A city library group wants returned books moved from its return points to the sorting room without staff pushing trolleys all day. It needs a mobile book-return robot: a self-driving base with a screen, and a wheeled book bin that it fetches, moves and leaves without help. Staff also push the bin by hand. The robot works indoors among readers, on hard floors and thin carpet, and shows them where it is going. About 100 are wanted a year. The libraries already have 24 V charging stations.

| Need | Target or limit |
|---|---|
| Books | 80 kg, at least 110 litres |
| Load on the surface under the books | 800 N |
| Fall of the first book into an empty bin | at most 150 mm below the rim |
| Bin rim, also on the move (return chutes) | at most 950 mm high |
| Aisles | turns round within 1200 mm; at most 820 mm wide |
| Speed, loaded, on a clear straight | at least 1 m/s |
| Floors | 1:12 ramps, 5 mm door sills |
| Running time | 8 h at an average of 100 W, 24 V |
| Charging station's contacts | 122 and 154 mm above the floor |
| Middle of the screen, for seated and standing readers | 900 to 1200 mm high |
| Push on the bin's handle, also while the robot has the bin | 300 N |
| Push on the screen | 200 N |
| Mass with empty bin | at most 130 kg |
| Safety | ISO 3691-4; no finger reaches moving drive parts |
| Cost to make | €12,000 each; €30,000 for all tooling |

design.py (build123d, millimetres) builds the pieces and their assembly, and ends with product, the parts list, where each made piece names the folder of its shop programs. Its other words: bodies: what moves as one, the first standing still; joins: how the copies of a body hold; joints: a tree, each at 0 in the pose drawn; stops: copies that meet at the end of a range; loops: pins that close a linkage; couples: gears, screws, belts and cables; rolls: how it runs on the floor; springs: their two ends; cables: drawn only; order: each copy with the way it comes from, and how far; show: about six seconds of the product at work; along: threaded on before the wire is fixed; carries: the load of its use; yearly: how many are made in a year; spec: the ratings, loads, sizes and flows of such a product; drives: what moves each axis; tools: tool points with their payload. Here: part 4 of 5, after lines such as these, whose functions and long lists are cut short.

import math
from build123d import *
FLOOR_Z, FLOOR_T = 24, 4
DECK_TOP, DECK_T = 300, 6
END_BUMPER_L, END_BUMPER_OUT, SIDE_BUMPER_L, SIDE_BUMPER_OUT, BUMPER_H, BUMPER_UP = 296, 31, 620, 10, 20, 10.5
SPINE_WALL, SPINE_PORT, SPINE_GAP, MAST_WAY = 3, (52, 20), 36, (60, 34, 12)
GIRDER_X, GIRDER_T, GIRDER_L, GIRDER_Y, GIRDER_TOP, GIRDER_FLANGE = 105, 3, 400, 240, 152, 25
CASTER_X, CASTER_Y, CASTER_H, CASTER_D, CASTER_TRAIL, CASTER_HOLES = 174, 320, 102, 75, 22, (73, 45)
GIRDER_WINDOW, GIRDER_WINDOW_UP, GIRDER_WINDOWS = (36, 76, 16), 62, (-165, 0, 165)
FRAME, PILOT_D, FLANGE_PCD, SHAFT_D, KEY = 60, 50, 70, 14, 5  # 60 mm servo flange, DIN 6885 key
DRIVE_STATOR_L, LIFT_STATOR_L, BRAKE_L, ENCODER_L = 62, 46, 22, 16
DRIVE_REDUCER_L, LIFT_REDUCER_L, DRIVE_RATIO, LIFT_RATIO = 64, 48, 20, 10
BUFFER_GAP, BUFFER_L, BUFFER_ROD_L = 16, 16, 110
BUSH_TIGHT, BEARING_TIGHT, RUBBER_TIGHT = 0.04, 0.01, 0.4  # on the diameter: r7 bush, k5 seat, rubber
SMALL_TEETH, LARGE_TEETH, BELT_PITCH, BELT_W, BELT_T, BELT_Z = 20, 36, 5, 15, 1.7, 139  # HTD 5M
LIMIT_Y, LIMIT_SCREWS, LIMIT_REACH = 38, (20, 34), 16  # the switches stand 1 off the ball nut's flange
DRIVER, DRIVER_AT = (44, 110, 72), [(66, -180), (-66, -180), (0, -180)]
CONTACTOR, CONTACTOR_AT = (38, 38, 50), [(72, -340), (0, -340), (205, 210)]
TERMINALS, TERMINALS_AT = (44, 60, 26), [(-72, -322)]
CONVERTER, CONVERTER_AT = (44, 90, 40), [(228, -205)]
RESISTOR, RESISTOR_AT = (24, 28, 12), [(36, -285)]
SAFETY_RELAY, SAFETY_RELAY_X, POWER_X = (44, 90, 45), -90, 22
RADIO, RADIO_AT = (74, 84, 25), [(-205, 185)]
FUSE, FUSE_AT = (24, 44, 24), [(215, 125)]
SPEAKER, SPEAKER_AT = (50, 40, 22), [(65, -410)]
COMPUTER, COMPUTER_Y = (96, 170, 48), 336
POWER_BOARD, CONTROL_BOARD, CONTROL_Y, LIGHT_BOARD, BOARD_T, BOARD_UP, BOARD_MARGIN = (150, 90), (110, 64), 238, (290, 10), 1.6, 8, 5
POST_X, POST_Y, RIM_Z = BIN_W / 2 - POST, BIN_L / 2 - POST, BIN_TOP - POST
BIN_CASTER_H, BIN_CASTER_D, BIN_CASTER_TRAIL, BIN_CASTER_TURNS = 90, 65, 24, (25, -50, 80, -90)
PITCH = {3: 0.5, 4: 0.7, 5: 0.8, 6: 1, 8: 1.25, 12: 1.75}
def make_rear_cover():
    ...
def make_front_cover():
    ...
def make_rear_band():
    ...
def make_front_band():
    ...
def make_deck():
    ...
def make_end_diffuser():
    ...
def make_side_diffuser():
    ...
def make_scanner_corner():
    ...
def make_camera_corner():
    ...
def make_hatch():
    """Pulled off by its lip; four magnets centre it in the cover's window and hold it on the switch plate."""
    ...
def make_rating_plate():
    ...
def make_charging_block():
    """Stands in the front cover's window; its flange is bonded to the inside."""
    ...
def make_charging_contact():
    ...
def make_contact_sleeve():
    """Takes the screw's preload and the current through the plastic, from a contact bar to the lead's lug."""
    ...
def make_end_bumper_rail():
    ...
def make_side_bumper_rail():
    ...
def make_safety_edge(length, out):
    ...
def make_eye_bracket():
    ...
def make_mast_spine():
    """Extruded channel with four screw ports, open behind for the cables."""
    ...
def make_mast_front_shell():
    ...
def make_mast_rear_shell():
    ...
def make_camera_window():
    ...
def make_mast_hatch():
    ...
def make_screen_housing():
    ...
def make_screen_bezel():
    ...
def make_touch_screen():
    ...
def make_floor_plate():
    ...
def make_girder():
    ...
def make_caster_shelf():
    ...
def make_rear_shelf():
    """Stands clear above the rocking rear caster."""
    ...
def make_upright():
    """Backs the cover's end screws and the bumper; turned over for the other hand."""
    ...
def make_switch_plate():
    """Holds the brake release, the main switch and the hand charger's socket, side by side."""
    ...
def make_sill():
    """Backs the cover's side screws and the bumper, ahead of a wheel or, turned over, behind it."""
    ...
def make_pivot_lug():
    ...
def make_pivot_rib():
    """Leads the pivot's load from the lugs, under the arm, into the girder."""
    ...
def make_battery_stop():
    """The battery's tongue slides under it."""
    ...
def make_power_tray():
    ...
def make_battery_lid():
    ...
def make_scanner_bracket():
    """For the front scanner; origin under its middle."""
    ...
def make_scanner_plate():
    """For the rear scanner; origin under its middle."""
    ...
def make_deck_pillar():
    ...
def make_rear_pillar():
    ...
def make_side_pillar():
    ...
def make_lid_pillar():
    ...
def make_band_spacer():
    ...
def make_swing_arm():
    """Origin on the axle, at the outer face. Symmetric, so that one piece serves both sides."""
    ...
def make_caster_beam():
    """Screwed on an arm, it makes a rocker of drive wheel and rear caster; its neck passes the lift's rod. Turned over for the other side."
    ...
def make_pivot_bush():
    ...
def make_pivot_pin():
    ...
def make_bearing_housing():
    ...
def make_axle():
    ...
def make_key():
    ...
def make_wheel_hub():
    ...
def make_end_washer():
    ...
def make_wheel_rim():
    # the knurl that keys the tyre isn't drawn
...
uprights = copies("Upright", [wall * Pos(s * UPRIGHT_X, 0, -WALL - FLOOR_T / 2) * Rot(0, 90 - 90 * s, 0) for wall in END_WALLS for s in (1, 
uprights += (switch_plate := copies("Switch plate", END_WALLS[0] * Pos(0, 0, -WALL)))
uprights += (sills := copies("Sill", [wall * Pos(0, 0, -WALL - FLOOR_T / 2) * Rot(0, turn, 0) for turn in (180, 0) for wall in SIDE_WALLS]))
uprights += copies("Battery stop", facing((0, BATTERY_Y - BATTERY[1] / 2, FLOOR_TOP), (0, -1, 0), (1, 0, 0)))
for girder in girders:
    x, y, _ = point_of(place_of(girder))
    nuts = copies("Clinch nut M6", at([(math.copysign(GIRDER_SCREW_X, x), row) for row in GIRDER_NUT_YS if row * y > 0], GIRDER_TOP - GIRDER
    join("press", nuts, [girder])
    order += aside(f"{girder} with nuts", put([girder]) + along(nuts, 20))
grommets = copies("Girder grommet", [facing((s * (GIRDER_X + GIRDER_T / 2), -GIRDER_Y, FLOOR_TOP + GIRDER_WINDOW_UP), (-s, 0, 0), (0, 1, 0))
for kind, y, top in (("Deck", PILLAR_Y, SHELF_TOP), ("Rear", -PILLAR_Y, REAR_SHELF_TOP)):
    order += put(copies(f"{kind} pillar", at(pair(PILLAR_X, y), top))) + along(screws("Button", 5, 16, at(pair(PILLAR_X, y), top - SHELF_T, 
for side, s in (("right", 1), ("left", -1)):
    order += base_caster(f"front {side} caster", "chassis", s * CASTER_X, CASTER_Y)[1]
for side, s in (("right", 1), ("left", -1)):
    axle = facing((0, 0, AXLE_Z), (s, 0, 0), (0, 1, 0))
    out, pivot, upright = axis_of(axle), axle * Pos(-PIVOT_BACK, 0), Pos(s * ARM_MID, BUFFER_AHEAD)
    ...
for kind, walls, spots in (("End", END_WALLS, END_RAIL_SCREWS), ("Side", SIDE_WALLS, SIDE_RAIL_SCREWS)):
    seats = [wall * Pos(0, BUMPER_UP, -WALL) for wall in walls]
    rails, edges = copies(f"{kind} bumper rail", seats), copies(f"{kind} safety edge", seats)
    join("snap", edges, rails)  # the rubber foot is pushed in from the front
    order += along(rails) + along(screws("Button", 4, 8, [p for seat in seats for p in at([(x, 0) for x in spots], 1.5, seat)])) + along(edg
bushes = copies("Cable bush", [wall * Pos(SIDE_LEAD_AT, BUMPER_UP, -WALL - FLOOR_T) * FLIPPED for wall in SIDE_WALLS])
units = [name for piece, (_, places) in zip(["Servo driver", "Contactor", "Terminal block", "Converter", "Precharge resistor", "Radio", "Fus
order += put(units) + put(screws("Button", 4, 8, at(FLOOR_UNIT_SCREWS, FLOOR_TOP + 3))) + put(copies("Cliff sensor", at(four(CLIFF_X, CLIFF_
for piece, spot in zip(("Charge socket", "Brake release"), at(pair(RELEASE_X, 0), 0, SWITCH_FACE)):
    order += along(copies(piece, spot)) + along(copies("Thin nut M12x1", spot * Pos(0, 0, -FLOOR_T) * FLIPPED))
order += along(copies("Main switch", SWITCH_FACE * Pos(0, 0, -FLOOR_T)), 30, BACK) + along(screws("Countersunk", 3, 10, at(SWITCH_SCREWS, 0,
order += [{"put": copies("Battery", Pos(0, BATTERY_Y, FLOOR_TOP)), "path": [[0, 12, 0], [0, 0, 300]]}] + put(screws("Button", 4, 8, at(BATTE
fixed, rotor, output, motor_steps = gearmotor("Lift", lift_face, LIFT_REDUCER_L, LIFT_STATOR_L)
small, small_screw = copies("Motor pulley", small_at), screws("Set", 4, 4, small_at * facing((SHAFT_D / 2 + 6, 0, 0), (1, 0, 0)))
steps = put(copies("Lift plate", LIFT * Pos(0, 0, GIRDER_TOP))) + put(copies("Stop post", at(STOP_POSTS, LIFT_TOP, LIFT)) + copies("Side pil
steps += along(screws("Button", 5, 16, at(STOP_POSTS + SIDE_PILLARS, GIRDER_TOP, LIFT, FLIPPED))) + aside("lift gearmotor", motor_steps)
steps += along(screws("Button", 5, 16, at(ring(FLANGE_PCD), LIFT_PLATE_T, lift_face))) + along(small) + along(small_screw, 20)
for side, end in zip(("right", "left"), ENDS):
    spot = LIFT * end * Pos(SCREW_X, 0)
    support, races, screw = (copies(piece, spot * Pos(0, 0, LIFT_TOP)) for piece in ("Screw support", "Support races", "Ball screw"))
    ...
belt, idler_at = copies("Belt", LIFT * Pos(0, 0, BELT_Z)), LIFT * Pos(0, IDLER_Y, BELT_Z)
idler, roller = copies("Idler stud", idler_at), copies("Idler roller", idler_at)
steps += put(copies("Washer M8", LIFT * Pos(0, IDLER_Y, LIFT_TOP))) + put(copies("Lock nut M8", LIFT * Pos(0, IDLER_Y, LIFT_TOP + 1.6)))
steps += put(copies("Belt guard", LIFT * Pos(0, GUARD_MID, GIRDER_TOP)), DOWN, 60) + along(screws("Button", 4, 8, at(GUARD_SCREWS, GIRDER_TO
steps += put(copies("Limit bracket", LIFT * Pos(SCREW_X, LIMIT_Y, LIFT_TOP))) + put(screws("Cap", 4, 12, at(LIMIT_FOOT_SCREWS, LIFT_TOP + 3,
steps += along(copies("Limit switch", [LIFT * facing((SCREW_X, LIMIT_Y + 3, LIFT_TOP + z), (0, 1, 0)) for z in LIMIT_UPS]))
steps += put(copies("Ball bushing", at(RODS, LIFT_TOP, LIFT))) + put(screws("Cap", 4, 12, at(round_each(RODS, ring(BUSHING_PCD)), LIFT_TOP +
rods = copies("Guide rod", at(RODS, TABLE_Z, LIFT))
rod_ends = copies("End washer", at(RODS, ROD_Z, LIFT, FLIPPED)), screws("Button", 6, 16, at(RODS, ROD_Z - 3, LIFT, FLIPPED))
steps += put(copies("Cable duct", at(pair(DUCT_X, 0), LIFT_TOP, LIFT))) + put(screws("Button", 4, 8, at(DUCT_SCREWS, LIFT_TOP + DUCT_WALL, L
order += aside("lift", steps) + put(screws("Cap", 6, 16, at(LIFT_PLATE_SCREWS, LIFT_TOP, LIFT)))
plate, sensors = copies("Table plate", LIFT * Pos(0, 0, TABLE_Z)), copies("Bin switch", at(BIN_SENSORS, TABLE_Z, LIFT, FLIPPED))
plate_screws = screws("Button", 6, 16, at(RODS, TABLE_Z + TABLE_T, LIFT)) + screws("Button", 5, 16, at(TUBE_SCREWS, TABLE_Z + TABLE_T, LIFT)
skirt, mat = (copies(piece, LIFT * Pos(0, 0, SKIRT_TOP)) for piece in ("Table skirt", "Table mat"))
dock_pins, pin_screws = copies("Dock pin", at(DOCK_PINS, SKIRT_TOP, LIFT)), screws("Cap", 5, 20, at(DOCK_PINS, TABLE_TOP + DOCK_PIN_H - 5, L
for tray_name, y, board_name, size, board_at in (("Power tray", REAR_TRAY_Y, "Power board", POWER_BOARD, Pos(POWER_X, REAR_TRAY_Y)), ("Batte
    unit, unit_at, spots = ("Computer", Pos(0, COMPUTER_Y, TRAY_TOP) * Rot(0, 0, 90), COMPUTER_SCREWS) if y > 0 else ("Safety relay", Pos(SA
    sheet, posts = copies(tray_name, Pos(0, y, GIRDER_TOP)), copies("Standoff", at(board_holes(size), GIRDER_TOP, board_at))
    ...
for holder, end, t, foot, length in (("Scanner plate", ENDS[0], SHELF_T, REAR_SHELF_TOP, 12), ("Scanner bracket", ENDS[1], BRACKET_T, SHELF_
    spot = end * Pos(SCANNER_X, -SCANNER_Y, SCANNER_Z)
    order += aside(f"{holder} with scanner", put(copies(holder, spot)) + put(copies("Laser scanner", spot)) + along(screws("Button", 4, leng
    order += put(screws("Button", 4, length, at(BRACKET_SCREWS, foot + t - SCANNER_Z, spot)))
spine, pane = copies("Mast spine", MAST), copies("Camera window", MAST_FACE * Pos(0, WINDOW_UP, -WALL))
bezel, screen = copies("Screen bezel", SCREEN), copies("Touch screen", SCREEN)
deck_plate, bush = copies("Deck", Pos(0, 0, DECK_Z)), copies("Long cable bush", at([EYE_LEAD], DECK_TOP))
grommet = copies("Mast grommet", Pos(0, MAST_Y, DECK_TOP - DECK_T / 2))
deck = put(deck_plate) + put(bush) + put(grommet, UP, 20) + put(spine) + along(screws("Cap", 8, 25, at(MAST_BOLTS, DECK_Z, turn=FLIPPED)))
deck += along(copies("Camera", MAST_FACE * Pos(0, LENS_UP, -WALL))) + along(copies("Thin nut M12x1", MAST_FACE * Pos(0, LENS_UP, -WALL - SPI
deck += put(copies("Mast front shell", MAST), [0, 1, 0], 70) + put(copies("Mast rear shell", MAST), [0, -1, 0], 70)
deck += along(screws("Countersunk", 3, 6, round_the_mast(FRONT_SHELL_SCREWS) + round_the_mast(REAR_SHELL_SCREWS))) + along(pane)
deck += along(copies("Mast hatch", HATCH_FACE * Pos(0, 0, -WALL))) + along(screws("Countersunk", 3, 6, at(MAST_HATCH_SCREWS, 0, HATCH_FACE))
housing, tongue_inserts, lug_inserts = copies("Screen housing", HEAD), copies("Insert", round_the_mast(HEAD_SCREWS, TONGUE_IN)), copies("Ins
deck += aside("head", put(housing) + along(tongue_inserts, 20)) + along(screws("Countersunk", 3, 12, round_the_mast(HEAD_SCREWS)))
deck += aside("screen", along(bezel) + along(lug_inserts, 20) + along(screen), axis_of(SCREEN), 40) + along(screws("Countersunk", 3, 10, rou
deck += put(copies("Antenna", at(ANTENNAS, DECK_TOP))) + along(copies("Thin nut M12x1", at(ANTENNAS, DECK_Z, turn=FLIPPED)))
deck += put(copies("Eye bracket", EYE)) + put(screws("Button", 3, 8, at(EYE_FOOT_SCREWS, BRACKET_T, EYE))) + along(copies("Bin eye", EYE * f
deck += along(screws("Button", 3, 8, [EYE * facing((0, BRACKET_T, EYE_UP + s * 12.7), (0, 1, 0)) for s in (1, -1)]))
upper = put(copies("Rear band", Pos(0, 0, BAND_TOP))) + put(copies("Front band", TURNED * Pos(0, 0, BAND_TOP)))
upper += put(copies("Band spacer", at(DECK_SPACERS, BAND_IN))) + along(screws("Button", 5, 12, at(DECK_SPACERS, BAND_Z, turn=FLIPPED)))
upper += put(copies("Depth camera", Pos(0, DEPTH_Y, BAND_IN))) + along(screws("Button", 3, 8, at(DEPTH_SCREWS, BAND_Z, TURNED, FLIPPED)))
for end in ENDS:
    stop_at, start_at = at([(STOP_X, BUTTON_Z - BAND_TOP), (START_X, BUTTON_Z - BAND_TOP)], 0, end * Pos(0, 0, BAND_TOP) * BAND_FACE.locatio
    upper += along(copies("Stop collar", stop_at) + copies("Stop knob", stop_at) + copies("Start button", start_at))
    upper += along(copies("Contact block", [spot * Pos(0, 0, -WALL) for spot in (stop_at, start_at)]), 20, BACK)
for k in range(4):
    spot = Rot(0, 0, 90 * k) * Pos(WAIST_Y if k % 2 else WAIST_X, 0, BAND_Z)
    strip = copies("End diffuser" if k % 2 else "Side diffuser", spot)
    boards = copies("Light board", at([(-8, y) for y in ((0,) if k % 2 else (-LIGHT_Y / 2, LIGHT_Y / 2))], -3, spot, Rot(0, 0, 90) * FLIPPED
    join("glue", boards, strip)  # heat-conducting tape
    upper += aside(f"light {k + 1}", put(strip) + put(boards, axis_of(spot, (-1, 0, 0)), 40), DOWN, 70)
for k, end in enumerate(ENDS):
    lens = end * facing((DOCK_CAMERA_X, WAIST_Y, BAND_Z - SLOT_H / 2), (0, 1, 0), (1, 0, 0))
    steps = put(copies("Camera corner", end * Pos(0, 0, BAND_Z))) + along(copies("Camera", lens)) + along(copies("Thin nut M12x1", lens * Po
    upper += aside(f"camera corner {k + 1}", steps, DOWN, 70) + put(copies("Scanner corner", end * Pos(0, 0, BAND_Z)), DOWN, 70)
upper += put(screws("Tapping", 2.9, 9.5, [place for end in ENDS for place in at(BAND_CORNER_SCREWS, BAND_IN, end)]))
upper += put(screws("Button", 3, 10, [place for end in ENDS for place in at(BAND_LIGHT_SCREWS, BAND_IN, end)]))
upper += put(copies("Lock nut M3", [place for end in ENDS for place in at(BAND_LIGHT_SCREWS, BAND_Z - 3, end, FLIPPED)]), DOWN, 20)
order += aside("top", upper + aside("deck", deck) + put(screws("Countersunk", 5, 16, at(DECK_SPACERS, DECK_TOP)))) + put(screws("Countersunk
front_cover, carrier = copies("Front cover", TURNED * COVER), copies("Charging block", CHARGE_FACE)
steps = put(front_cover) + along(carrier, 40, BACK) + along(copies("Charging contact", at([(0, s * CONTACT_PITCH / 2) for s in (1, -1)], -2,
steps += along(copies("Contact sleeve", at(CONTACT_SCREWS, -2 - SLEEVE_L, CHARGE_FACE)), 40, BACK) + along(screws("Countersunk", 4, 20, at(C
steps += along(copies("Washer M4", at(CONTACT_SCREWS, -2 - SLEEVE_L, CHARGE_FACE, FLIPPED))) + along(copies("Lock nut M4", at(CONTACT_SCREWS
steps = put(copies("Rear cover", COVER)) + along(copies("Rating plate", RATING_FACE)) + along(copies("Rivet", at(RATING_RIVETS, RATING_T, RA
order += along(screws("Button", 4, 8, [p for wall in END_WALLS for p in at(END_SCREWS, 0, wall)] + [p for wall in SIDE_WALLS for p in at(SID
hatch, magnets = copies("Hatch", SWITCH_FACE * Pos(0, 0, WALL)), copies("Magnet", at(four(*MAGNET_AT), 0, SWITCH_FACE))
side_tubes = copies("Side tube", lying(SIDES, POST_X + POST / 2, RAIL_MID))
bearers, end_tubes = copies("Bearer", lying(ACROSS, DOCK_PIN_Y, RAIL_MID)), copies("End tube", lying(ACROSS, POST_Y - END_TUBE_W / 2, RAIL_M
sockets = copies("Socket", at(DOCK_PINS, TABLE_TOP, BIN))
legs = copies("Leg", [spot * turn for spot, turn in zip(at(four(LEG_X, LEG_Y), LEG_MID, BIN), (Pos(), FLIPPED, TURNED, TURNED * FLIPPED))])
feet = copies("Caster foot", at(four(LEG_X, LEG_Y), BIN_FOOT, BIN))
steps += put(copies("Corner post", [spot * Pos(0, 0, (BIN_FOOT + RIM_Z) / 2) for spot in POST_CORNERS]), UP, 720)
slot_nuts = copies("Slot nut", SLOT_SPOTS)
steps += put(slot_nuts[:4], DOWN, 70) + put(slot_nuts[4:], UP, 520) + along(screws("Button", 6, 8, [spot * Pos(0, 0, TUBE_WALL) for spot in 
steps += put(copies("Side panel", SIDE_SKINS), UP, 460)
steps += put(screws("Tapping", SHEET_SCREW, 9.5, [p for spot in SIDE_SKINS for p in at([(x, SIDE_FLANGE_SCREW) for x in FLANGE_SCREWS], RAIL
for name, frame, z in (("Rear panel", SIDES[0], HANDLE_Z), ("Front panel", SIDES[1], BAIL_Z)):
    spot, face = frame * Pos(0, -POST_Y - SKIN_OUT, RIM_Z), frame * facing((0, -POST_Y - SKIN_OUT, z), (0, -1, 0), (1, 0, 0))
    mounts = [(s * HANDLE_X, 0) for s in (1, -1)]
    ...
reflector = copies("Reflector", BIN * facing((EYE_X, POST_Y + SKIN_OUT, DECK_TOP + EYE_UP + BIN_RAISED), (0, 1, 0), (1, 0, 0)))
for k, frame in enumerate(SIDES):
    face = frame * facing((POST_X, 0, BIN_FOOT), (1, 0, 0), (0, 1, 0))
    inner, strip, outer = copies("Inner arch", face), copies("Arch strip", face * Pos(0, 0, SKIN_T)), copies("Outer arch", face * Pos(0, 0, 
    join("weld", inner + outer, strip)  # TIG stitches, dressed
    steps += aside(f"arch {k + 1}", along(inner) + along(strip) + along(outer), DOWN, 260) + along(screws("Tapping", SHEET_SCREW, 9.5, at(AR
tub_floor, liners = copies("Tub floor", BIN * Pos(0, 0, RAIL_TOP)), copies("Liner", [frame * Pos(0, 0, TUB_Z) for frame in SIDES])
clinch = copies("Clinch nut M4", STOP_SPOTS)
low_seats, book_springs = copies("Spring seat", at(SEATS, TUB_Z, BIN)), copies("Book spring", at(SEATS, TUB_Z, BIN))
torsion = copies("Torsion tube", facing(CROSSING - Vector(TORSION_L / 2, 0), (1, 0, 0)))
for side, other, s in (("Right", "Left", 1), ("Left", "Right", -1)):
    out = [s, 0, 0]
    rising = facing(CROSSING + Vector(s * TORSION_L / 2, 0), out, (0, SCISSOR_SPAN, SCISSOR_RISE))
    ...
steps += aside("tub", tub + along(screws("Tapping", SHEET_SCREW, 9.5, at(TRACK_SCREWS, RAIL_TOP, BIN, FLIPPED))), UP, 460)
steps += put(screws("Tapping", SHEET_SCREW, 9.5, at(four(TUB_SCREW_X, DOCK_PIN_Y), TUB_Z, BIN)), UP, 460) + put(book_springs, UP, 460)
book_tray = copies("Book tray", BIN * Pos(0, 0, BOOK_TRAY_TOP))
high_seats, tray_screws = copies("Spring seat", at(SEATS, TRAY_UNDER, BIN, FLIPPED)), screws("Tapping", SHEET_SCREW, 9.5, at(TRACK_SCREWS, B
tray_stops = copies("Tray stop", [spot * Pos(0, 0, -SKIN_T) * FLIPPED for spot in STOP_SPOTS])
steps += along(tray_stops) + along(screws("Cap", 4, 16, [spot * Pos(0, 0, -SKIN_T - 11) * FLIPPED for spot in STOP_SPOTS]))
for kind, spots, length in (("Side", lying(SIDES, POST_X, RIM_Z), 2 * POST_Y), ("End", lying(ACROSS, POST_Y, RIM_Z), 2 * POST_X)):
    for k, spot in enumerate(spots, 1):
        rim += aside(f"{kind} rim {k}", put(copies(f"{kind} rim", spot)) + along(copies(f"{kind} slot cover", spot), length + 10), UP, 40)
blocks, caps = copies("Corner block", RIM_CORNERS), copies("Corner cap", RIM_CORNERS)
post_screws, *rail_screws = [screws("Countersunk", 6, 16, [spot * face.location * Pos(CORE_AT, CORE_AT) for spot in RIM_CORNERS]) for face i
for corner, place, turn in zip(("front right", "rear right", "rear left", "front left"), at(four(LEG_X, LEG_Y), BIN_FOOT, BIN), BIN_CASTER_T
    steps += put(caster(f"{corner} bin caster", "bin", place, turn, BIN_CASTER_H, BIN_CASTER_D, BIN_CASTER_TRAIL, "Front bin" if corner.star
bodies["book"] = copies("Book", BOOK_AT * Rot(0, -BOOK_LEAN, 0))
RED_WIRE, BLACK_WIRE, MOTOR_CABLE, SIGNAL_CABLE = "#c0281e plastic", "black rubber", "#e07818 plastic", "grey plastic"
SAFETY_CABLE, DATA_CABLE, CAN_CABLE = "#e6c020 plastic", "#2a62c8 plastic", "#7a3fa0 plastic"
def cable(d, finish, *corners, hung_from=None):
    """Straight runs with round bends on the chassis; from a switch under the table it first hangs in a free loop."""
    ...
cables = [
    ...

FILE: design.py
    cable(6, RED_WIRE, (72, 410, 120), (72, 444, 120), (140, 444, 120), (152, 444, 112), (180, 444, 112), (180, 388, 112), (215, 352, 112), (215, 144, 112), (215, 144, 84), (215, 134, 72), (215, 134, 57)),  # battery plus to fuse
    cable(6, RED_WIRE, (0, -413.5, 113.2), (0, -340, 113.2), (-24, -340, 113.2), (-32, -338, 113.2), (-56, -338, 113.2), (-56, -338, 84), (-62, -338, 72), (-62, -338, 59)),  # main switch to plus block
    cable(6, RED_WIRE, (-62, -326, 59), (-62, -326, 72), (-62, -334, 84), (-62, -334, 124), (-8, -334, 124), (-8, -334, 100), (-6, -334, 92), (-6, -334, 83)),  # plus block to first contactor
    cable(6, RED_WIRE, (6, -344, 83), (6, -344, 108), (64, -344, 108), (64, -344, 83)),  # first contactor to second
    cable(6, RED_WIRE, (215, 116, 57), (215, 116, 144), (112, 116, 144), (112, -156, 144), (112, -180, 120), (112, -200, 120), (116, -212, 120), (116, -232, 120), (99, -252, 120), (99, -332, 120), (99, -356, 141.2), (99, -388, 141.2), (0, -388, 141.2), (0, -413, 141.2)),  # fuse to main switch
    cable(6, BLACK_WIRE, (-72, 410, 120), (-72, 448, 120), (-120, 448, 120), (-120, 408, 120), (-112, 396, 120), (-112, 248, 120), (-112, 228, 140), (-112, -156, 140), (-112, -176, 120), (-112, -196, 120), (-116, -208, 120), (-116, -228, 120), (-100, -244, 120), (-100, -280, 120), (-100, -304, 144), (-100, -336, 144), (-100, -336, 120), (-100, -338, 112), (-100, -338, 96), (-82, -338, 76), (-82, -338, 59)),  # battery minus to minus block
    cable(4, RED_WIRE, (80, -334, 83), (80, -334, 104), (80, -280, 104), (80, -264, 88), (80, -252, 88), (76, -244, 88), (76, -235, 88)),  # second contactor to right driver
    cable(4, RED_WIRE, (80, -346, 83), (80, -346, 148), (80, -260, 148), (8, -260, 148), (8, -260, 88), (8, -235, 88)),  # second contactor to lift driver
    cable(4, RED_WIRE, (70, -333, 83), (70, -333, 148), (70, -268, 148), (-56, -268, 148), (-56, -268, 88), (-56, -235, 88)),  # second contactor to left driver
    cable(4, BLACK_WIRE, (-82, -304, 59), (-82, -304, 88), (-82, -256, 88), (-76, -248, 88), (-76, -235, 88)),  # minus block to left driver
    cable(4, BLACK_WIRE, (-82, -315, 59), (-82, -315, 88), (-8, -315, 88), (-8, -260, 88), (-8, -248, 76), (-8, -235, 76)),  # minus block to lift driver
    cable(4, BLACK_WIRE, (-82, -326, 59), (-82, -326, 84), (56, -326, 84), (56, -260, 84), (56, -248, 76), (56, -235, 76)),  # minus block to right driver
    cable(3, RED_WIRE, (6, -333, 83), (6, -333, 100), (36, -333, 100), (36, -288, 100), (36, -288, 45)),  # first contactor to precharge resistor
    cable(3, RED_WIRE, (36, -282, 45), (36, -282, 60), (99, -282, 60), (99, -342, 60), (99, -342, 100), (73, -342, 100), (73, -342, 83)),  # precharge resistor to second contactor's outlet
    cable(5, BLACK_WIRE, (-64, -304, 59), (-64, -304, 112), (-64, -252, 112), (108, -252, 112), (136, -252, 140), (164, -252, 140), (180, -236, 140), (216, -236, 140), (216, -236, 73)),  # blocks to converter, two cores
    cable(4, BLACK_WIRE, (25, -431.3, 127.5), (25, -420, 127.5), (25, -396, 148), (25, -340, 148), (-68, -340, 148), (-68, -340, 108), (-68, -315, 80), (-68, -315, 59)),  # charge socket to blocks, two cores
    cable(5, BLACK_WIRE, (216, -228, 73), (216, -228, 164), (172, -228, 164), (140, -260, 164), (-30, -260, 164), (-30, -260, 204), (-30, -360, 204), (-30, -360, 161.6)),  # converter to power board
    cable(5, BLACK_WIRE, (216, -172, 73), (216, -172, 148), (172, -172, 148), (148, -172, 172), (136, -172, 172), (128, -168, 172), (104, -168, 172), (104, 228, 172), (104, 228, 232), (104, 260, 232), (72, 292, 232), (72, 320, 232), (72, 320, 208)),  # converter to computer
    cable(5, RED_WIRE, (40.1, 447.4, 153.8), (136, 447.4, 153.8), (136, 216, 153.8), (200, 216, 153.8), (200, 216, 83)),  # plus charging contact to its contactor
    cable(5, RED_WIRE, (208, 204, 83), (208, 204, 112), (208, 125, 112), (208, 125, 84), (215, 125, 72), (215, 125, 57)),  # charging contactor to fuse
    cable(5, BLACK_WIRE, (-40.1, 448, 121.8), (-76, 448, 121.8), (-88, 448, 132), (-128, 448, 132), (-128, 448, 92), (-88, 448, 92), (-88, 410, 92)),  # minus charging contact to battery
    cable(6, BLACK_WIRE, (-20, 441, 1021), (-20, 422, 1015), (-20, 422, 248), (-20, 352, 248), (-20, 352, 208)),  # screen: supply
    cable(4, BLACK_WIRE, (0, 425, 852), (0, 410, 852), (0, 410, 248), (0, 352, 248), (0, 352, 208)),  # mast camera
    cable(4, BLACK_WIRE, (24, 429.5, 264), (24, 352, 264), (24, 352, 208)),  # depth camera
    cable(5, SIGNAL_CABLE, (-18, -292, 161.6), (-18, -292, 200), (-18, -252, 200), (-72, -252, 200), (-80, -252, 196), (-104, -252, 196), (-104, 264, 196), (-34, 264, 196), (-34, 264, 161.6)),  # power board to control board
    cable(4, BLACK_WIRE, (-4, -360, 161.6), (-4, -360, 224), (-80, -360, 224), (-80, -360, 205)),  # safety relay's supply
    cable(4, SAFETY_CABLE, (-177, 405, 162), (-109, 405, 162), (-109, 196, 162), (-109, 188, 164), (-109, -244, 164), (-124, -260, 164), (-124, -296, 164), (-124, -296, 224), (-96, -296, 224), (-96, -296, 205)),  # front scanner's supply, outputs and field selection
    cable(4, SAFETY_CABLE, (177, -405, 162), (144, -405, 162), (120, -384, 162), (-80, -384, 162), (-80, -384, 224), (-80, -352, 224), (-80, -352, 205)),  # rear scanner's supply, outputs and field selection
    cable(4, DATA_CABLE, (-177, 405, 174), (-156, 405, 174), (-156, 356, 174), (-188, 356, 174), (-188, 356, 112), (-188, 216, 112), (-188, 216, 58)),  # Ethernet, front scanner
    cable(4, DATA_CABLE, (177, -405, 174), (132, -405, 174), (132, -384, 174), (132, -368, 160), (132, -264, 160), (-72, -264, 160), (-84, -264, 172), (-108, -264, 172), (-108, 180, 172), (-188, 180, 172), (-188, 180, 58)),  # Ethernet, rear scanner
    cable(4, DATA_CABLE, (-72, 352, 208), (-72, 352, 228), (-192, 352, 228), (-192, 352, 116), (-192, 212, 116), (-192, 212, 58)),  # Ethernet, computer to radio
    cable(4, SAFETY_CABLE, (-92, 418.5, 269.7), (-92, 368, 269.7), (-92, 368, 200), (-104, 368, 188), (-104, 368, 164), (-104, 168, 164), (-99, 160, 164), (-99, -272, 164), (-99, -272, 196), (-96, -272, 204), (-96, -272, 224), (-96, -304, 224), (-96, -304, 205)),  # front stop button
    cable(4, SAFETY_CABLE, (92, -418.5, 269.7), (92, -396, 269.7), (68, -396, 269.7), (44, -396, 248), (-88, -396, 248), (-88, -360, 248), (-88, -360, 205)),  # rear stop button
    cable(4, SAFETY_CABLE, (-76, -224, 105), (-76, -224, 148), (-76, -400, 148), (-76, -400, 172), (-76, -388, 184), (-76, -388, 228), (-76, -368, 228), (-80, -360, 228), (-80, -336, 228), (-80, -336, 205)),  # left driver's safe torque off, speed and brake release
    cable(4, SAFETY_CABLE, (-12, -212, 105), (-12, -212, 124), (-96, -212, 124), (-96, -276, 124), (-96, -300, 148), (-96, -368, 148), (-96, -376, 144), (-96, -396, 144), (-96, -396, 224), (-96, -360, 224), (-96, -360, 205)),  # lift driver's safe torque off, speed and brake release
    cable(4, SAFETY_CABLE, (64, -224, 105), (64, -224, 124), (64, -256, 124), (64, -280, 148), (64, -396, 148), (24, -396, 148), (24, -396, 232), (-96, -396, 232), (-96, -352, 232), (-96, -352, 205)),  # right driver's safe torque off, speed and brake release
    cable(3, BLACK_WIRE, (22, -360, 161.6), (22, -360, 188), (22, -276, 188), (22, -276, 160), (-76, -276, 160), (-84, -276, 168), (-104, -276, 168), (-104, 184, 168), (-192, 184, 168), (-192, 184, 58)),  # radio's supply
    cable(3, SIGNAL_CABLE, (32, -292, 161.6), (32, -292, 196), (99, -292, 196), (99, -232, 196), (99, -232, 164), (99, 210, 164), (136, 210, 164), (136, 210, 60), (186, 210, 60)),  # charging contactor's coil
    cable(3, BLACK_WIRE, (67, -292, 161.6), (67, -292, 192), (44, -292, 192), (36, -296, 192), (20, -296, 192), (20, -396, 192), (20, -396, 148), (20, -408, 136), (20, -408, 38), (-35, -408, 38)),  # fan
    cable(3, BLACK_WIRE, (74, -360, 161.6), (74, -360, 188), (74, -388, 188), (74, -388, 160), (-138, -388, 160), (-138, -388, 216), (-138, -395, 224), (-138, -395, 235.4)),  # power board to rear light
    cable(3, BLACK_WIRE, (138, -395, 235.4), (138, -395, 214), (138, -310.5, 214), (197, -310.5, 214), (197, -310.5, 235.4)),  # light chain, rear right corner
    cable(3, BLACK_WIRE, (197, -34.5, 235.4), (197, -34.5, 214), (197, 34.5, 214), (197, 34.5, 235.4)),  # light chain, right side
    cable(3, BLACK_WIRE, (197, 310.5, 235.4), (197, 310.5, 214), (138, 310.5, 214), (138, 395, 214), (138, 395, 235.4)),  # light chain, front right corner
    cable(3, BLACK_WIRE, (-138, 395, 235.4), (-138, 395, 214), (-138, 310.5, 214), (-197, 310.5, 214), (-197, 310.5, 235.4)),  # light chain, front left corner
    cable(3, BLACK_WIRE, (-197, 34.5, 235.4), (-197, 34.5, 214), (-197, -34.5, 214), (-197, -34.5, 235.4)),  # light chain, left side
    cable(3, SIGNAL_CABLE, (65, 28, 265), (65, 44, 265), (104, 44, 265), (104, 44, 188), (104, 212, 188), (35, 212, 188), (35, 212, 161.6)),  # upper limit switch
    cable(3, SIGNAL_CABLE, (65, 28, 193), (65, 52, 193), (99, 52, 193), (99, 212, 193), (21, 212, 193), (21, 212, 161.6)),  # lower limit switch
    cable(3, SIGNAL_CABLE, (-10, 172, 164), (-28, 172, 164), (-28, 172, 188), (7, 172, 188), (7, 212, 188), (7, 212, 161.6), hung_from=BIN_SENSORS[0]),  # front bin switch
    cable(3, SIGNAL_CABLE, (-70, -176, 164), (-70, -168, 164), (-70, -160, 168), (-70, -144, 168), (-99, -144, 168), (-99, -144, 196), (-99, 212, 196), (-21, 212, 196), (-21, 212, 161.6), hung_from=BIN_SENSORS[1]),  # rear bin switch
    cable(3, SIGNAL_CABLE, (160, 368, 326), (160, 368, 280), (148, 368, 268), (148, 368, 252), (132, 368, 236), (132, 368, 160), (109, 368, 160), (109, 216, 160), (109, 216, 188), (16, 216, 188), (8, 212, 188), (-7, 212, 188), (-7, 212, 161.6)),  # bin eye
    cable(3, SAFETY_CABLE, (-35, 212, 161.6), (-35, 212, 192), (-99, 212, 192), (-99, 164, 192), (-99, 164, 168), (-99, -248, 168), (-92, -256, 168), (-92, -276, 168), (-92, -276, 224), (-92, -312, 224), (-92, -312, 205)),  # safety relay's state
    cable(3, CAN_CABLE, (-10, 264, 161.6), (-10, 264, 188), (-10, 220, 188), (68, 220, 188), (80, 220, 176), (99, 220, 176), (99, -228, 176), (64, -228, 176), (64, -228, 160), (64, -224, 152), (64, -224, 124), (56, -224, 116), (56, -224, 105)),  # CAN, control board to right driver
    cable(3, CAN_CABLE, (56, -212, 105), (56, -212, 120), (12, -212, 120), (12, -212, 105)),  # CAN, right driver to lift driver
    cable(3, CAN_CABLE, (-8, -208, 105), (-8, -208, 124), (-56, -208, 124), (-56, -208, 105)),  # CAN, lift driver to left driver
    cable(3, CAN_CABLE, (-68, -212, 105), (-68, -212, 120), (-92, -212, 120), (-92, -284, 120), (-92, -284, 144), (-92, -396, 144), (-92, -396, 224), (-92, -344, 224), (-92, -344, 205)),  # CAN, left driver to safety relay
    cable(3, CAN_CABLE, (10, 264, 161.6), (10, 264, 180), (10, 260, 188), (10, 260, 204), (10, 284, 204), (10, 284, 168), (112, 284, 168), (112, 428, 168), (56, 428, 168), (56, 428, 132), (56, 410, 132)),  # CAN, battery
    cable(3, CAN_CABLE, (32, 264, 161.6), (32, 264, 224), (32, 320, 224), (32, 320, 208)),  # CAN, computer
    cable(3, SAFETY_CABLE, (-19, -340, 60), (-48, -340, 60), (-56, -348, 60), (-96, -348, 60), (-96, -348, 76), (-100, -348, 84), (-100, -348, 144), (-100, -396, 144), (-100, -396, 224), (-100, -344, 224), (-100, -344, 205)),  # first contactor's coil and mirror contact
    cable(3, SAFETY_CABLE, (53, -340, 60), (24, -340, 60), (24, -340, 104), (24, -336, 112), (24, -336, 144), (-88, -336, 144), (-88, -396, 144), (-88, -396, 224), (-88, -372, 224), (-84, -364, 224), (-84, -344, 224), (-84, -344, 205)),  # second contactor's coil and mirror contact
    cable(3, SAFETY_CABLE, (102, 418.5, 269.7), (102, 368, 269.7), (102, 368, 160), (102, 284, 160), (-76, 284, 160), (-84, 284, 168), (-104, 284, 168), (-104, 184, 168), (-104, 176, 176), (-104, -240, 176), (-88, -256, 176), (-88, -276, 176), (-88, -276, 224), (-88, -304, 224), (-88, -304, 205)),  # front start button
    cable(3, SAFETY_CABLE, (-102, -418.5, 269.7), (-102, -352, 269.7), (-102, -352, 244), (-88, -352, 228), (-88, -352, 205)),  # rear start button
    cable(3, SAFETY_CABLE, (-25, -431.3, 127.5), (-25, -396, 127.5), (-25, -396, 160), (-84, -396, 160), (-84, -396, 228), (-84, -328, 228), (-84, -328, 205)),  # brake release
    cable(3, SAFETY_CABLE, (110, 460.8, 38.5), (110, 444, 38.5), (112, 436, 38.5), (112, 384, 38.5), (112, 384, 140), (112, 184, 140), (136, 184, 140), (136, 184, 164), (110, 184, 164), (110, -236, 164), (110, -244, 172), (110, -268, 172), (92, -268, 172), (84, -268, 164), (-84, -268, 164), (-84, -268, 220), (-84, -296, 220), (-84, -296, 205)),  # front safety edge
    cable(3, SAFETY_CABLE, (-110, -460.8, 38.5), (-110, -444, 38.5), (-112, -436, 38.5), (-112, -420, 38.5), (-112, -420, 116), (-112, -444, 116), (-112, -444, 136), (-120, -444, 144), (-120, -444, 164), (-120, -336, 164), (-120, -336, 220), (-100, -336, 220), (-100, -336, 205)),  # rear safety edge
    cable(3, SAFETY_CABLE, (262.8, -140, 38.5), (248, -140, 38.5), (240, -140, 32), (204, -140, 32), (204, -168, 32), (112, -168, 32), (112, -264, 32), (112, -264, 144), (140, -264, 144), (140, -264, 168), (-20, -264, 168), (-28, -268, 168), (-80, -268, 168), (-80, -268, 220), (-80, -304, 220), (-80, -304, 205)),  # right safety edge
    cable(3, SAFETY_CABLE, (-262.8, 140, 38.5), (-184, 140, 38.5), (-184, 140, 76), (-184, 180, 76), (-184, 180, 168), (-109, 180, 168), (-109, -248, 168), (-120, -260, 168), (-120, -300, 168), (-120, -300, 224), (-96, -300, 224), (-96, -328, 224), (-96, -328, 205)),  # left safety edge
    cable(3, SAFETY_CABLE, (146, 436, 60), (146, 436, 164), (112, 436, 164), (112, 284, 164), (-72, 284, 164), (-80, 284, 172), (-104, 284, 172), (-104, 188, 172), (-104, 180, 180), (-104, -232, 180), (-100, -240, 180), (-100, -256, 180), (-100, -256, 212), (-100, -276, 212), (-100, -292, 228), (-100, -312, 228), (-100, -312, 205)),  # front right cliff sensor
    cable(3, SAFETY_CABLE, (-146, 436, 60), (-146, 436, 156), (-109, 436, 156), (-109, 412, 156), (-109, 400, 168), (-109, 188, 168), (-109, 180, 176), (-109, -248, 176), (-109, -248, 204), (-109, -312, 204), (-109, -312, 228), (-84, -312, 228), (-84, -312, 205)),  # front left cliff sensor
    cable(3, SAFETY_CABLE, (146, -436, 60), (146, -436, 160), (124, -436, 160), (124, -392, 160), (-80, -392, 160), (-80, -392, 232), (-80, -320, 232), (-80, -320, 205)),  # rear right cliff sensor
    cable(3, SAFETY_CABLE, (-146, -436, 60), (-146, -436, 164), (-124, -436, 164), (-124, -336, 164), (-124, -336, 224), (-92, -336, 224), (-92, -336, 205)),  # rear left cliff sensor
    cable(3, BLACK_WIRE, (165, 383, 212.5), (165, 352, 212.5), (144, 352, 212.5), (128, 352, 228), (72, 352, 228), (72, 352, 208)),  # front docking camera
    cable(3, BLACK_WIRE, (-165, -383, 212.5), (-165, -344, 212.5), (-128, -344, 212.5), (-128, -312, 212.5), (-128, -292, 196), (-128, -240, 196), (-109, -220, 196), (-109, 236, 196), (-109, 236, 224), (-72, 236, 224), (-72, 320, 224), (-72, 320, 208)),  # rear docking camera
    cable(3, BLACK_WIRE, (-205, 394, 285), (-205, 394, 248), (-148, 394, 248), (-148, 356, 248), (-148, 356, 224), (-196, 356, 224), (-196, 356, 120), (-196, 216, 120), (-196, 216, 58)),  # left antenna
    cable(3, BLACK_WIRE, (205, 394, 285), (205, 394, 248), (132, 394, 248), (132, 364, 248), (132, 364, 156), (132, 192, 156), (-128, 192, 156), (-144, 176, 156), (-192, 176, 156), (-192, 176, 58)),  # right antenna
    cable(3, BLACK_WIRE, (36, 324, 208), (36, 324, 224), (36, 264, 224), (36, 264, 184), (36, 216, 184), (104, 216, 184), (104, -248, 184), (136, -248, 184), (136, -248, 156), (136, -420, 156), (99, -420, 156), (99, -420, 88), (80, -420, 68), (80, -420, 55)),  # speaker
]


def placed(piece, shape=None):
    shape = shape or make_screw(*SCREWS[piece][:3])
    return [place * shape for place in PLACES[piece]]


if __name__ == "__main__":
    assembly = Compound(children=[
        *placed("Rear cover", make_rear_cover()),  # Rear cover
        *placed("Front cover", make_front_cover()),  # Front cover
        *placed("Rear band", make_rear_band()),  # Rear band
        *placed("Front band", make_front_band()),  # Front band
        *placed("Deck", make_deck()),  # Deck
        *placed("End diffuser", make_end_diffuser()),  # End diffuser
        *placed("Side diffuser", make_side_diffuser()),  # Side diffuser
        *placed("Scanner corner", make_scanner_corner()),  # Scanner corner
        *placed("Camera corner", make_camera_corner()),  # Camera corner
        *placed("Hatch", make_hatch()),  # Hatch
        *placed("Rating plate", make_rating_plate()),  # Rating plate
        *placed("Charging block", make_charging_block()),  # Charging block
        *placed("Charging contact", make_charging_contact()),  # Charging contact
        *placed("Contact sleeve", make_contact_sleeve()),  # Contact sleeve
        *placed("End bumper rail", make_end_bumper_rail()),  # End bumper rail
        *placed("Side bumper rail", make_side_bumper_rail()),  # Side bumper rail
        *placed("Eye bracket", make_eye_bracket()),  # Eye bracket
        *placed("Mast spine", make_mast_spine()),  # Mast spine
        *placed("Mast front shell", make_mast_front_shell()),  # Mast front shell
        *placed("Mast rear shell", make_mast_rear_shell()),  # Mast rear shell
        *placed("Camera window", make_camera_window()),  # Camera window
        *placed("Mast hatch", make_mast_hatch()),  # Mast hatch
        *placed("Screen housing", make_screen_housing()),  # Screen housing
        *placed("Screen bezel", make_screen_bezel()),  # Screen bezel
        *placed("Floor plate", make_floor_plate()),  # Floor plate
        *placed("Girder", make_girder()),  # Girder
        *placed("Caster shelf", make_caster_shelf()),  # Caster shelf
        *placed("Rear shelf", make_rear_shelf()),  # Rear shelf
        *placed("Upright", make_upright()),  # Upright
        *placed("Switch plate", make_switch_plate()),  # Switch plate
        *placed("Sill", make_sill()),  # Sill
        *placed("Pivot lug", make_pivot_lug()),  # Pivot lug
        *placed("Pivot rib", make_pivot_rib()),  # Pivot rib
        *placed("Battery stop", make_battery_stop()),  # Battery stop
        *placed("Power tray", make_power_tray()),  # Power tray
        *placed("Battery lid", make_battery_lid()),  # Battery lid
        *placed("Scanner bracket", make_scanner_bracket()),  # Scanner bracket
        *placed("Scanner plate", make_scanner_plate()),  # Scanner plate

        *placed("Deck pillar", make_deck_pillar()),  # Deck pillar
        *placed("Rear pillar", make_rear_pillar()),  # Rear pillar
        *placed("Side pillar", make_side_pillar()),  # Side pillar
        *placed("Lid pillar", make_lid_pillar()),  # Lid pillar
        *placed("Band spacer", make_band_spacer()),  # Band spacer
        *placed("Swing arm", make_swing_arm()),  # Swing arm
        *placed("Caster beam", make_caster_beam()),  # Caster beam
        *placed("Pivot pin", make_pivot_pin()),  # Pivot pin
        *placed("Bearing housing", make_bearing_housing()),  # Bearing housing
        *placed("Axle", make_axle()),  # Axle
        *placed("Wheel hub", make_wheel_hub()),  # Wheel hub
        *placed("End washer", make_end_washer()),  # End washer
        *placed("Wheel rim", make_wheel_rim()),  # Wheel rim
        *placed("Tyre", make_tyre()),  # Tyre
        *placed("Lift plate", make_lift_plate()),  # Lift plate
        *placed("Belt guard", make_belt_guard()),  # Belt guard
        *placed("Push tube", make_push_tube()),  # Push tube
        *placed("Stop post", make_stop_post()),  # Stop post
        *placed("Limit bracket", make_limit_bracket()),  # Limit bracket
        *placed("Table plate", make_table_plate()),  # Table plate
        *placed("Table skirt", make_table_skirt()),  # Table skirt
        *placed("Table mat", make_table_mat()),  # Table mat
        *placed("Dock pin", make_dock_pin()),  # Dock pin
        *placed("Power board", make_power_board()),  # Power board
        *placed("Control board", make_control_board()),  # Control board
        *placed("Light board", make_light_board()),  # Light board
        *placed("Corner post", make_corner_post()),  # Corner post
        *placed("Side rim", make_side_rim()),  # Side rim
        *placed("End rim", make_end_rim()),  # End rim
        *placed("Corner block", make_corner_block()),  # Corner block
        *placed("Corner cap", make_corner_cap()),  # Corner cap
        *placed("Side tube", make_side_tube()),  # Side tube
        *placed("End tube", make_end_tube()),  # End tube
        *placed("Bearer", make_bearer()),  # Bearer
        *placed("Leg", make_leg()),  # Leg
        *placed("Caster foot", make_caster_foot()),  # Caster foot
        *placed("Socket", make_socket()),  # Socket
        *placed("Side panel", make_side_panel()),  # Side panel
        *placed("Rear panel", make_rear_panel()),  # Rear panel
        *placed("Front panel", make_front_panel()),  # Front panel
        *placed("Outer arch", make_outer_arch()),  # Outer arch
        *placed("Inner arch", make_inner_arch()),  # Inner arch
        *placed("Arch strip", make_arch_strip()),  # Arch strip
        *placed("Push handle", make_push_handle()),  # Push handle
        *placed("Drop handle", make_drop_handle()),  # Drop handle
        *placed("Handle plug", make_handle_plug()),  # Handle plug
        *placed("Handle post", make_handle_post()),  # Handle post
        *placed("Handle bar", make_handle_bar()),  # Handle bar
        *placed("Liner", make_liner()),  # Liner
        *placed("Tub floor", make_tub_floor()),  # Tub floor
        *placed("Book tray", make_book_tray()),  # Book tray
        *placed("Inner scissor arm", make_inner_scissor_arm()),  # Inner scissor arm
        *placed("Outer scissor arm", make_outer_scissor_arm()),  # Outer scissor arm
        *placed("Torsion tube", make_torsion_tube()),  # Torsion tube
        *placed("Right track", make_right_track()),  # Right track
        *placed("Left track", make_left_track()),  # Left track
        *placed("Bobbin", make_bobbin()),  # Bobbin
        *placed("Spring seat", make_spring_seat()),  # Spring seat
        *placed("Book spring", make_book_spring()),  # Book spring
        *placed("Tray stop", make_tray_stop()),  # Tray stop
        *placed("Drive motor", make_servo_stator(DRIVE_STATOR_L)),  # Drive motor
        *placed("Drive rotor", make_servo_rotor(DRIVE_STATOR_L)),  # Drive rotor
        *placed("Drive brake", make_servo_brake()),  # Drive brake
        *placed("Drive encoder", make_servo_encoder()),  # Drive encoder
        *placed("Drive reducer", make_reducer_case(DRIVE_REDUCER_L)),  # Drive reducer
        *placed("Drive reducer input", make_reducer_input()),  # Drive reducer input
        *placed("Drive reducer output", make_reducer_output(DRIVE_REDUCER_L)),  # Drive reducer output
        *placed("Lift motor", make_servo_stator(LIFT_STATOR_L)),  # Lift motor
        *placed("Lift rotor", make_servo_rotor(LIFT_STATOR_L)),  # Lift rotor
        *placed("Lift brake", make_servo_brake()),  # Lift brake
        *placed("Lift encoder", make_servo_encoder()),  # Lift encoder
        *placed("Lift reducer", make_reducer_case(LIFT_REDUCER_L)),  # Lift reducer
        *placed("Lift reducer input", make_reducer_input()),  # Lift reducer input
        *placed("Lift reducer output", make_reducer_output(LIFT_REDUCER_L)),  # Lift reducer output
        *placed("Pivot bush", make_pivot_bush()),  # Pivot bush
        *placed("Bearing outer ring", make_bearing_outer()),  # Bearing outer ring
        *placed("Bearing inner ring", make_bearing_inner()),  # Bearing inner ring
        *placed("Circlip", make_circlip()),  # Circlip
        *placed("E-clip", make_e_clip()),  # E-clip
        *placed("Key", make_key()),  # Key
        *placed("Buffer rod", make_buffer_rod()),  # Buffer rod
        *placed("Buffer", make_ring(18, 8 - RUBBER_TIGHT, BUFFER_L)),  # Buffer
        *placed("Base caster top", make_base_caster_plate()),  # Base caster top
        *placed("Base caster fork", make_caster_fork(54, CASTER_H, CASTER_D, CASTER_TRAIL)),  # Base caster fork
        *placed("Base caster wheel", make_caster_wheel(CASTER_D)),  # Base caster wheel
        *placed("Bin caster top", make_bin_caster_stem()),  # Bin caster top
        *placed("Bin caster fork", make_caster_fork(42, BIN_CASTER_H, BIN_CASTER_D, BIN_CASTER_TRAIL, True)),  # Bin caster fork
        *placed("Bin caster wheel", make_caster_wheel(BIN_CASTER_D)),  # Bin caster wheel
        *placed("Front bin caster top", make_bin_caster_stem()),  # Front bin caster top
        *placed("Front bin caster fork", make_caster_fork(42, BIN_CASTER_H, BIN_CASTER_D, BIN_CASTER_TRAIL, True)),  # Front bin caster fork
        *placed("Front bin caster wheel", make_caster_wheel(BIN_CASTER_D)),  # Front bin caster wheel
        *placed("Screw support", make_screw_support()),  # Screw support
        *placed("Support races", make_support_races()),  # Support races
        *placed("Ball screw", make_ball_screw()),  # Ball screw
        *placed("Ball nut", make_ball_nut()),  # Ball nut
        *placed("Motor pulley", make_pulley(SMALL_TEETH, SHAFT_D)),  # Motor pulley
        *placed("Screw pulley", make_pulley(LARGE_TEETH, 10)),  # Screw pulley
        *placed("Belt", make_belt()),  # Belt
        *placed("Idler stud", make_idler_stud()),  # Idler stud
        *placed("Idler roller", make_idler_roller()),  # Idler roller
        *placed("Ball bushing", make_ball_bushing()),  # Ball bushing
        *placed("Guide rod", make_guide_rod()),  # Guide rod
        *placed("Cable duct", make_duct()),  # Cable duct
        *placed("Limit switch", make_barrel_sensor(8, LIMIT_REACH, 22)),  # Limit switch
        *placed("Bin switch", make_barrel_sensor(12, 9, 20)),  # Bin switch
        *placed("Cliff sensor", make_barrel_sensor(12, FLOOR_T, 32)),  # Cliff sensor
        *placed("Servo driver", make_unit(DRIVER, fins=6)),  # Servo driver
        *placed("Contactor", make_unit(CONTACTOR, can=True)),  # Contactor
        *placed("Terminal block", make_unit(TERMINALS)),  # Terminal block
        *placed("Converter", make_unit(CONVERTER, fins=3)),  # Converter
        *placed("Precharge resistor", make_unit(RESISTOR)),  # Precharge resistor
        *placed("Safety relay", make_unit(SAFETY_RELAY)),  # Safety relay
        *placed("Radio", make_unit(RADIO)),  # Radio
        *placed("Fuse holder", make_unit(FUSE)),  # Fuse holder
        *placed("Speaker", make_unit(SPEAKER)),  # Speaker
        *placed("Fan", make_fan()),  # Fan
        *placed("Computer", make_unit(COMPUTER, fins=5)),  # Computer
        *placed("Battery", make_battery()),  # Battery
        *placed("Main switch", make_main_switch()),  # Main switch
        *placed("Brake release", make_brake_release()),  # Brake release
        *placed("Charge socket", make_charge_socket()),  # Charge socket
        *placed("Laser scanner", make_scanner()),  # Laser scanner
        *placed("Camera", make_camera()),  # Camera
        *placed("Depth camera", make_depth_camera()),  # Depth camera
        *placed("Bin eye", make_bin_eye()),  # Bin eye
        *placed("Reflector", make_reflector()),  # Reflector
        *placed("Antenna", make_antenna()),  # Antenna
        *placed("Touch screen", make_touch_screen()),  # Touch screen
        *placed("Stop collar", make_stop_collar()),  # Stop collar
        *placed("Stop knob", make_stop_knob()),  # Stop knob
        *placed("Start button", make_start_button()),  # Start button
        *placed("Contact block", make_contact_block()),  # Contact block
        *placed("End safety edge", make_safety_edge(END_BUMPER_L, END_BUMPER_OUT)),  # End safety edge
        *placed("Side safety edge", make_safety_edge(SIDE_BUMPER_L, SIDE_BUMPER_OUT)),  # Side safety edge
        *placed("Side slot cover", make_slot_cover(2 * POST_Y)),  # Side slot cover
        *placed("End slot cover", make_slot_cover(2 * POST_X)),  # End slot cover
        *placed("Book", make_book()),  # Book
        *placed("Cable bush", make_cable_bush(FLOOR_T)),  # Cable bush
        *placed("Long cable bush", make_cable_bush(DECK_T)),  # Long cable bush
        *placed("Slot nut", make_slot_nut()),  # Slot nut
        *placed("Magnet", make_magnet()),  # Magnet
        *placed("Rivet", make_rivet()),  # Rivet
        *placed("Lock nut M4", make_nut(4, 7, 3.2, 1.8)),  # Lock nut M4
        *placed("Nut M8", make_nut(8, 13, 6.8)),  # Nut M8
        *placed("Thin nut M8", make_nut(8, 13, 4)),  # Thin nut M8
        *placed("Lock nut M8", make_nut(8, 13, 6.8, 2.4)),  # Lock nut M8
        *placed("Thin nut M12x1", make_nut(12, 18, 6)),  # Thin nut M12x1
        *placed("Girder grommet", make_grommet(GIRDER_WINDOW, GIRDER_T)),  # Girder grommet
        *placed("Mast grommet", make_grommet(MAST_WAY, DECK_T)),  # Mast grommet
        *placed("Wedge-lock washer", make_ring(10.8, 6.5, 1.8)),  # Wedge-lock washer
        *placed("Washer M4", make_ring(9, 4.3, 0.8)),  # Washer M4
        *placed("Washer M8", make_ring(16, 8.4, 1.6)),  # Washer M8
        *placed("Lock nut M3", make_nut(3, 5.5, 2.4, 1.6)),  # Lock nut M3
        *placed("Insert", make_insert()),  # Insert
        *placed("Clinch nut M4", make_clinch_nut(4)),  # Clinch nut M4
        *placed("Clinch nut M6", make_clinch_nut(6)),  # Clinch nut M6
        *placed("Standoff", make_ring(4.2, 3, BOARD_UP)),  # Standoff
        *placed("Button screw M3x10"),  # Button screw M3x10
        *placed("Button screw M3x8"),  # Button screw M3x8
        *placed("Button screw M4x12"),  # Button screw M4x12
        *placed("Button screw M4x8"),  # Button screw M4x8
        *placed("Button screw M5x12"),  # Button screw M5x12
        *placed("Button screw M5x16"),  # Button screw M5x16
        *placed("Button screw M5x20"),  # Button screw M5x20
        *placed("Button screw M6x10"),  # Button screw M6x10
        *placed("Button screw M6x16"),  # Button screw M6x16
        *placed("Button screw M6x20"),  # Button screw M6x20
        *placed("Button screw M6x8"),  # Button screw M6x8
        *placed("Cap screw M4x12"),  # Cap screw M4x12
        *placed("Cap screw M4x16"),  # Cap screw M4x16
        *placed("Cap screw M5x16"),  # Cap screw M5x16
        *placed("Cap screw M5x20"),  # Cap screw M5x20
        *placed("Cap screw M5x30"),  # Cap screw M5x30
        *placed("Cap screw M6x16"),  # Cap screw M6x16
        *placed("Cap screw M8x25"),  # Cap screw M8x25
        *placed("Countersunk screw M3x10"),  # Countersunk screw M3x10
        *placed("Countersunk screw M3x12"),  # Countersunk screw M3x12
        *placed("Countersunk screw M3x6"),  # Countersunk screw M3x6
        *placed("Countersunk screw M4x20"),  # Countersunk screw M4x20
        *placed("Countersunk screw M5x16"),  # Countersunk screw M5x16
        *placed("Countersunk screw M6x16"),  # Countersunk screw M6x16
        *placed("Set screw M4x10"),  # Set screw M4x10
        *placed("Set screw M4x4"),  # Set screw M4x4
        *placed("Tapping screw 2.9x9.5"),  # Tapping screw 2.9x9.5
        *placed("Tapping screw 3.5x9.5"),  # Tapping screw 3.5x9.5
    ])


def made(folder, material, finish, **more):
    return {"folder": folder, "material": material, "finish": finish, **more}


def bought(name, finish, material, grams, threads=(), **more):
    return {"bought": name, "finish": finish, "material": material, "grams": grams, **({"threads": list(threads)} if threads else {}), **more}


def tapped(m, spots, z0, z1):
    return [{"male": False, "d": m, "pitch": PITCH[m], "from": [x, y, z0], "to": [x, y, z1]} for x, y in spots]


def thread(male, d, pitch, start, end):
    return [{"male": male, "d": d, "pitch": pitch, "from": start, "to": end}]


def barrel(d, z0, z1, pitch=1):
    return thread(True, d, pitch, [0, 0, z0], [0, 0, z1])


STEEL, ALLOY, SHEET_ALLOY, EXTRUDED, STAINLESS = "mild steel S235", "aluminium 6061-T6", "aluminium 5052-H32", "aluminium 6063-T6", "stainless steel 304"
BLACK, WHITE, PANEL_GREY, POST_GREY, LIGHT_BLUE, PRINT_BLACK = "black paint", "#eef0f1 plastic", "#bfc1c4 paint", "#d3d7dc paint", "#22d3f5 plastic", "black plastic"
DRIVE_SERVO = "brushless servo motor 24 V 200 W 3000 rpm 0.64 N m, 60 mm flange, with 1 N m power-off brake and 4000-count encoder"
LIFT_SERVO = "brushless servo motor 24 V 100 W 3000 rpm 0.32 N m, 60 mm flange, with power-off brake and 4000-count encoder"
DRIVE_REDUCER, LIFT_REDUCER = "planetary reducer 60 mm, two stages, 20:1, with lip seal", "planetary reducer 60 mm, one stage, 10:1, with lip seal"
BASE_CASTER, BIN_CASTER = "plate swivel castor, 75 mm polyurethane wheel, 800 N", "stem swivel castor with total-lock brake, 65 mm grey wheel, M12, 500 N"
FRONT_BIN_CASTER = "stem swivel castor with directional lock and no wheel brake, 65 mm grey wheel, M12, 500 N"
BALL_SCREW, SUPPORT = "ball screw SFU1605 with machined end and wipered nut", "fixed support unit FK12 with paired angular-contact bearings"
IDLER, STOP_BUTTON = "belt idler 30 x 19 on an M8 stud, with ball bearings", "emergency stop head, 22 mm, turn to release"

product = {
    "name": "Mobile book-return robot",
    "yearly": 100,
    "pieces": {
        "Rear cover": made("rear_cover", "ABS", WHITE),
        "Front cover": made("front_cover", "ABS", WHITE),
        "Rear band": made("rear_band", "ABS", WHITE),
        "Front band": made("front_band", "ABS", WHITE),
        "Deck": made("deck", ALLOY, BLACK),
        "End diffuser": made("end_diffuser", "PC", LIGHT_BLUE),
        "Side diffuser": made("side_diffuser", "PC", LIGHT_BLUE),
        "Scanner corner": made("scanner_corner", "PA12", "#10185a plastic"),
        "Camera corner": made("camera_corner", "PA12", "#1c46d8 plastic"),
        "Hatch": made("hatch", SHEET_ALLOY, "#dfe0d6 paint"),
        "Rating plate": made("rating_plate", SHEET_ALLOY, "aluminium"),
        "Charging block": made("charging_block", "PA12", "#c9c9c6 plastic"),
        "Charging contact": made("charging_contact", "copper", "copper"),
        "Contact sleeve": made("contact_sleeve", "brass C360", "tin"),
        "End bumper rail": made("end_bumper_rail", EXTRUDED, BLACK),
        "Side bumper rail": made("side_bumper_rail", EXTRUDED, BLACK),
        "Eye bracket": made("eye_bracket", STEEL, BLACK),
        "Mast spine": made("mast_spine", EXTRUDED, "aluminium"),
        "Mast front shell": made("mast_front_shell", "ABS", WHITE),
        "Mast rear shell": made("mast_rear_shell", "ABS", WHITE),
        "Camera window": made("camera_window", "acrylic", "#4a4a50 plastic"),
        "Mast hatch": made("mast_hatch", "ABS", WHITE),
        "Screen housing": made("screen_housing", "resin", WHITE),
        "Screen bezel": made("screen_bezel", "PA12", WHITE),
        "Floor plate": made("floor_plate", STEEL, BLACK),
        "Girder": made("girder", STEEL, BLACK),
        "Caster shelf": made("caster_shelf", STEEL, BLACK),
        "Rear shelf": made("rear_shelf", STEEL, BLACK),
        "Upright": made("upright", STEEL, BLACK),
        "Switch plate": made("switch_plate", STEEL, BLACK),
        "Sill": made("sill", STEEL, BLACK),
        "Pivot lug": made("pivot_lug", STEEL, BLACK),
        "Pivot rib": made("pivot_rib", STEEL, BLACK),
        "Battery stop": made("battery_stop", STEEL, BLACK),
        "Power tray": made("power_tray", STEEL, "zinc steel"),
        "Battery lid": made("battery_lid", STEEL, "zinc steel"),
        "Scanner bracket": made("scanner_bracket", STEEL, BLACK),
        "Scanner plate": made("scanner_plate", ALLOY, "aluminium"),
        "Deck pillar": made("deck_pillar", ALLOY, "aluminium"),
        "Rear pillar": made("rear_pillar", ALLOY, "aluminium"),
        "Side pillar": made("side_pillar", ALLOY, "aluminium"),
        "Lid pillar": made("lid_pillar", ALLOY, "aluminium"),
        "Band spacer": made("band_spacer", ALLOY, "aluminium"),
        "Swing arm": made("swing_arm", ALLOY, "aluminium"),
        "Caster beam": made("caster_beam", STEEL, "zinc steel"),
        "Pivot pin": made("pivot_pin", "steel C45", "blackened steel"),
        "Bearing housing": made("bearing_housing", ALLOY, "aluminium"),
        "Axle": made("axle", "steel C45", "blackened steel"),
        "Wheel hub": made("wheel_hub", "steel C45", "blackened steel"),
        "End washer": made("end_washer", STEEL, "zinc steel"),
        "Wheel rim": made("wheel_rim", ALLOY, "aluminium"),
        "Tyre": made("tyre", "TPU", "#3a3a3c plastic"),
        "Lift plate": made("lift_plate", ALLOY, "aluminium"),
        "Belt guard": made("belt_guard", SHEET_ALLOY, "aluminium"),
        "Push tube": made("push_tube", ALLOY, "aluminium"),
        "Stop post": made("stop_post", ALLOY, "aluminium"),
        "Limit bracket": made("limit_bracket", STEEL, "zinc steel"),
        "Table plate": made("table_plate", ALLOY, "aluminium"),
        "Table skirt": made("table_skirt", SHEET_ALLOY, BLACK),
        "Table mat": made("table_mat", "rubber NR", "black rubber"),
        "Dock pin": made("dock_pin", STAINLESS, "stainless steel"),
        "Power board": made("power_board", "FR4", "green plastic"),
        "Control board": made("control_board", "FR4", "green plastic"),
        "Light board": made("light_board", "FR4", "white plastic"),
        "Corner post": made("corner_post", EXTRUDED, POST_GREY),
        "Side rim": made("side_rim", EXTRUDED, POST_GREY),
        "End rim": made("end_rim", EXTRUDED, POST_GREY),
        "Corner block": made("corner_block", "PA12", PRINT_BLACK),
        "Corner cap": made("corner_cap", "PA12", PRINT_BLACK),
        "Side tube": made("side_tube", STEEL, POST_GREY),
        "End tube": made("end_tube", STEEL, POST_GREY),
        "Bearer": made("bearer", STEEL, POST_GREY),
        "Leg": made("leg", STEEL, POST_GREY),
        "Caster foot": made("caster_foot", STEEL, POST_GREY),
        "Socket": made("socket", STEEL, POST_GREY),
        "Side panel": made("side_panel", SHEET_ALLOY, PANEL_GREY),
        "Rear panel": made("rear_panel", SHEET_ALLOY, PANEL_GREY),
        "Front panel": made("front_panel", SHEET_ALLOY, PANEL_GREY),
        "Outer arch": made("outer_arch", SHEET_ALLOY, PANEL_GREY),
        "Inner arch": made("inner_arch", SHEET_ALLOY, PANEL_GREY),
        "Arch strip": made("arch_strip", SHEET_ALLOY, PANEL_GREY),
        "Push handle": made("push_handle", STAINLESS, "stainless steel"),
        "Drop handle": made("drop_handle", STAINLESS, "stainless steel"),
        "Handle plug": made("handle_plug", STAINLESS, "stainless steel"),
        "Handle post": made("handle_post", STAINLESS, "stainless steel"),
        "Handle bar": made("handle_bar", ALLOY, "aluminium"),
        "Liner": made("liner", SHEET_ALLOY, POST_GREY),
        "Tub floor": made("tub_floor", SHEET_ALLOY, POST_GREY),
        "Book tray": made("book_tray", SHEET_ALLOY, PANEL_GREY),
        "Inner scissor arm": made("inner_scissor_arm", STEEL, "zinc steel"),
        "Outer scissor arm": made("outer_scissor_arm", STEEL, "zinc steel"),
        "Torsion tube": made("torsion_tube", STEEL, "zinc steel"),
        "Right track": made("right_track", SHEET_ALLOY, "aluminium"),
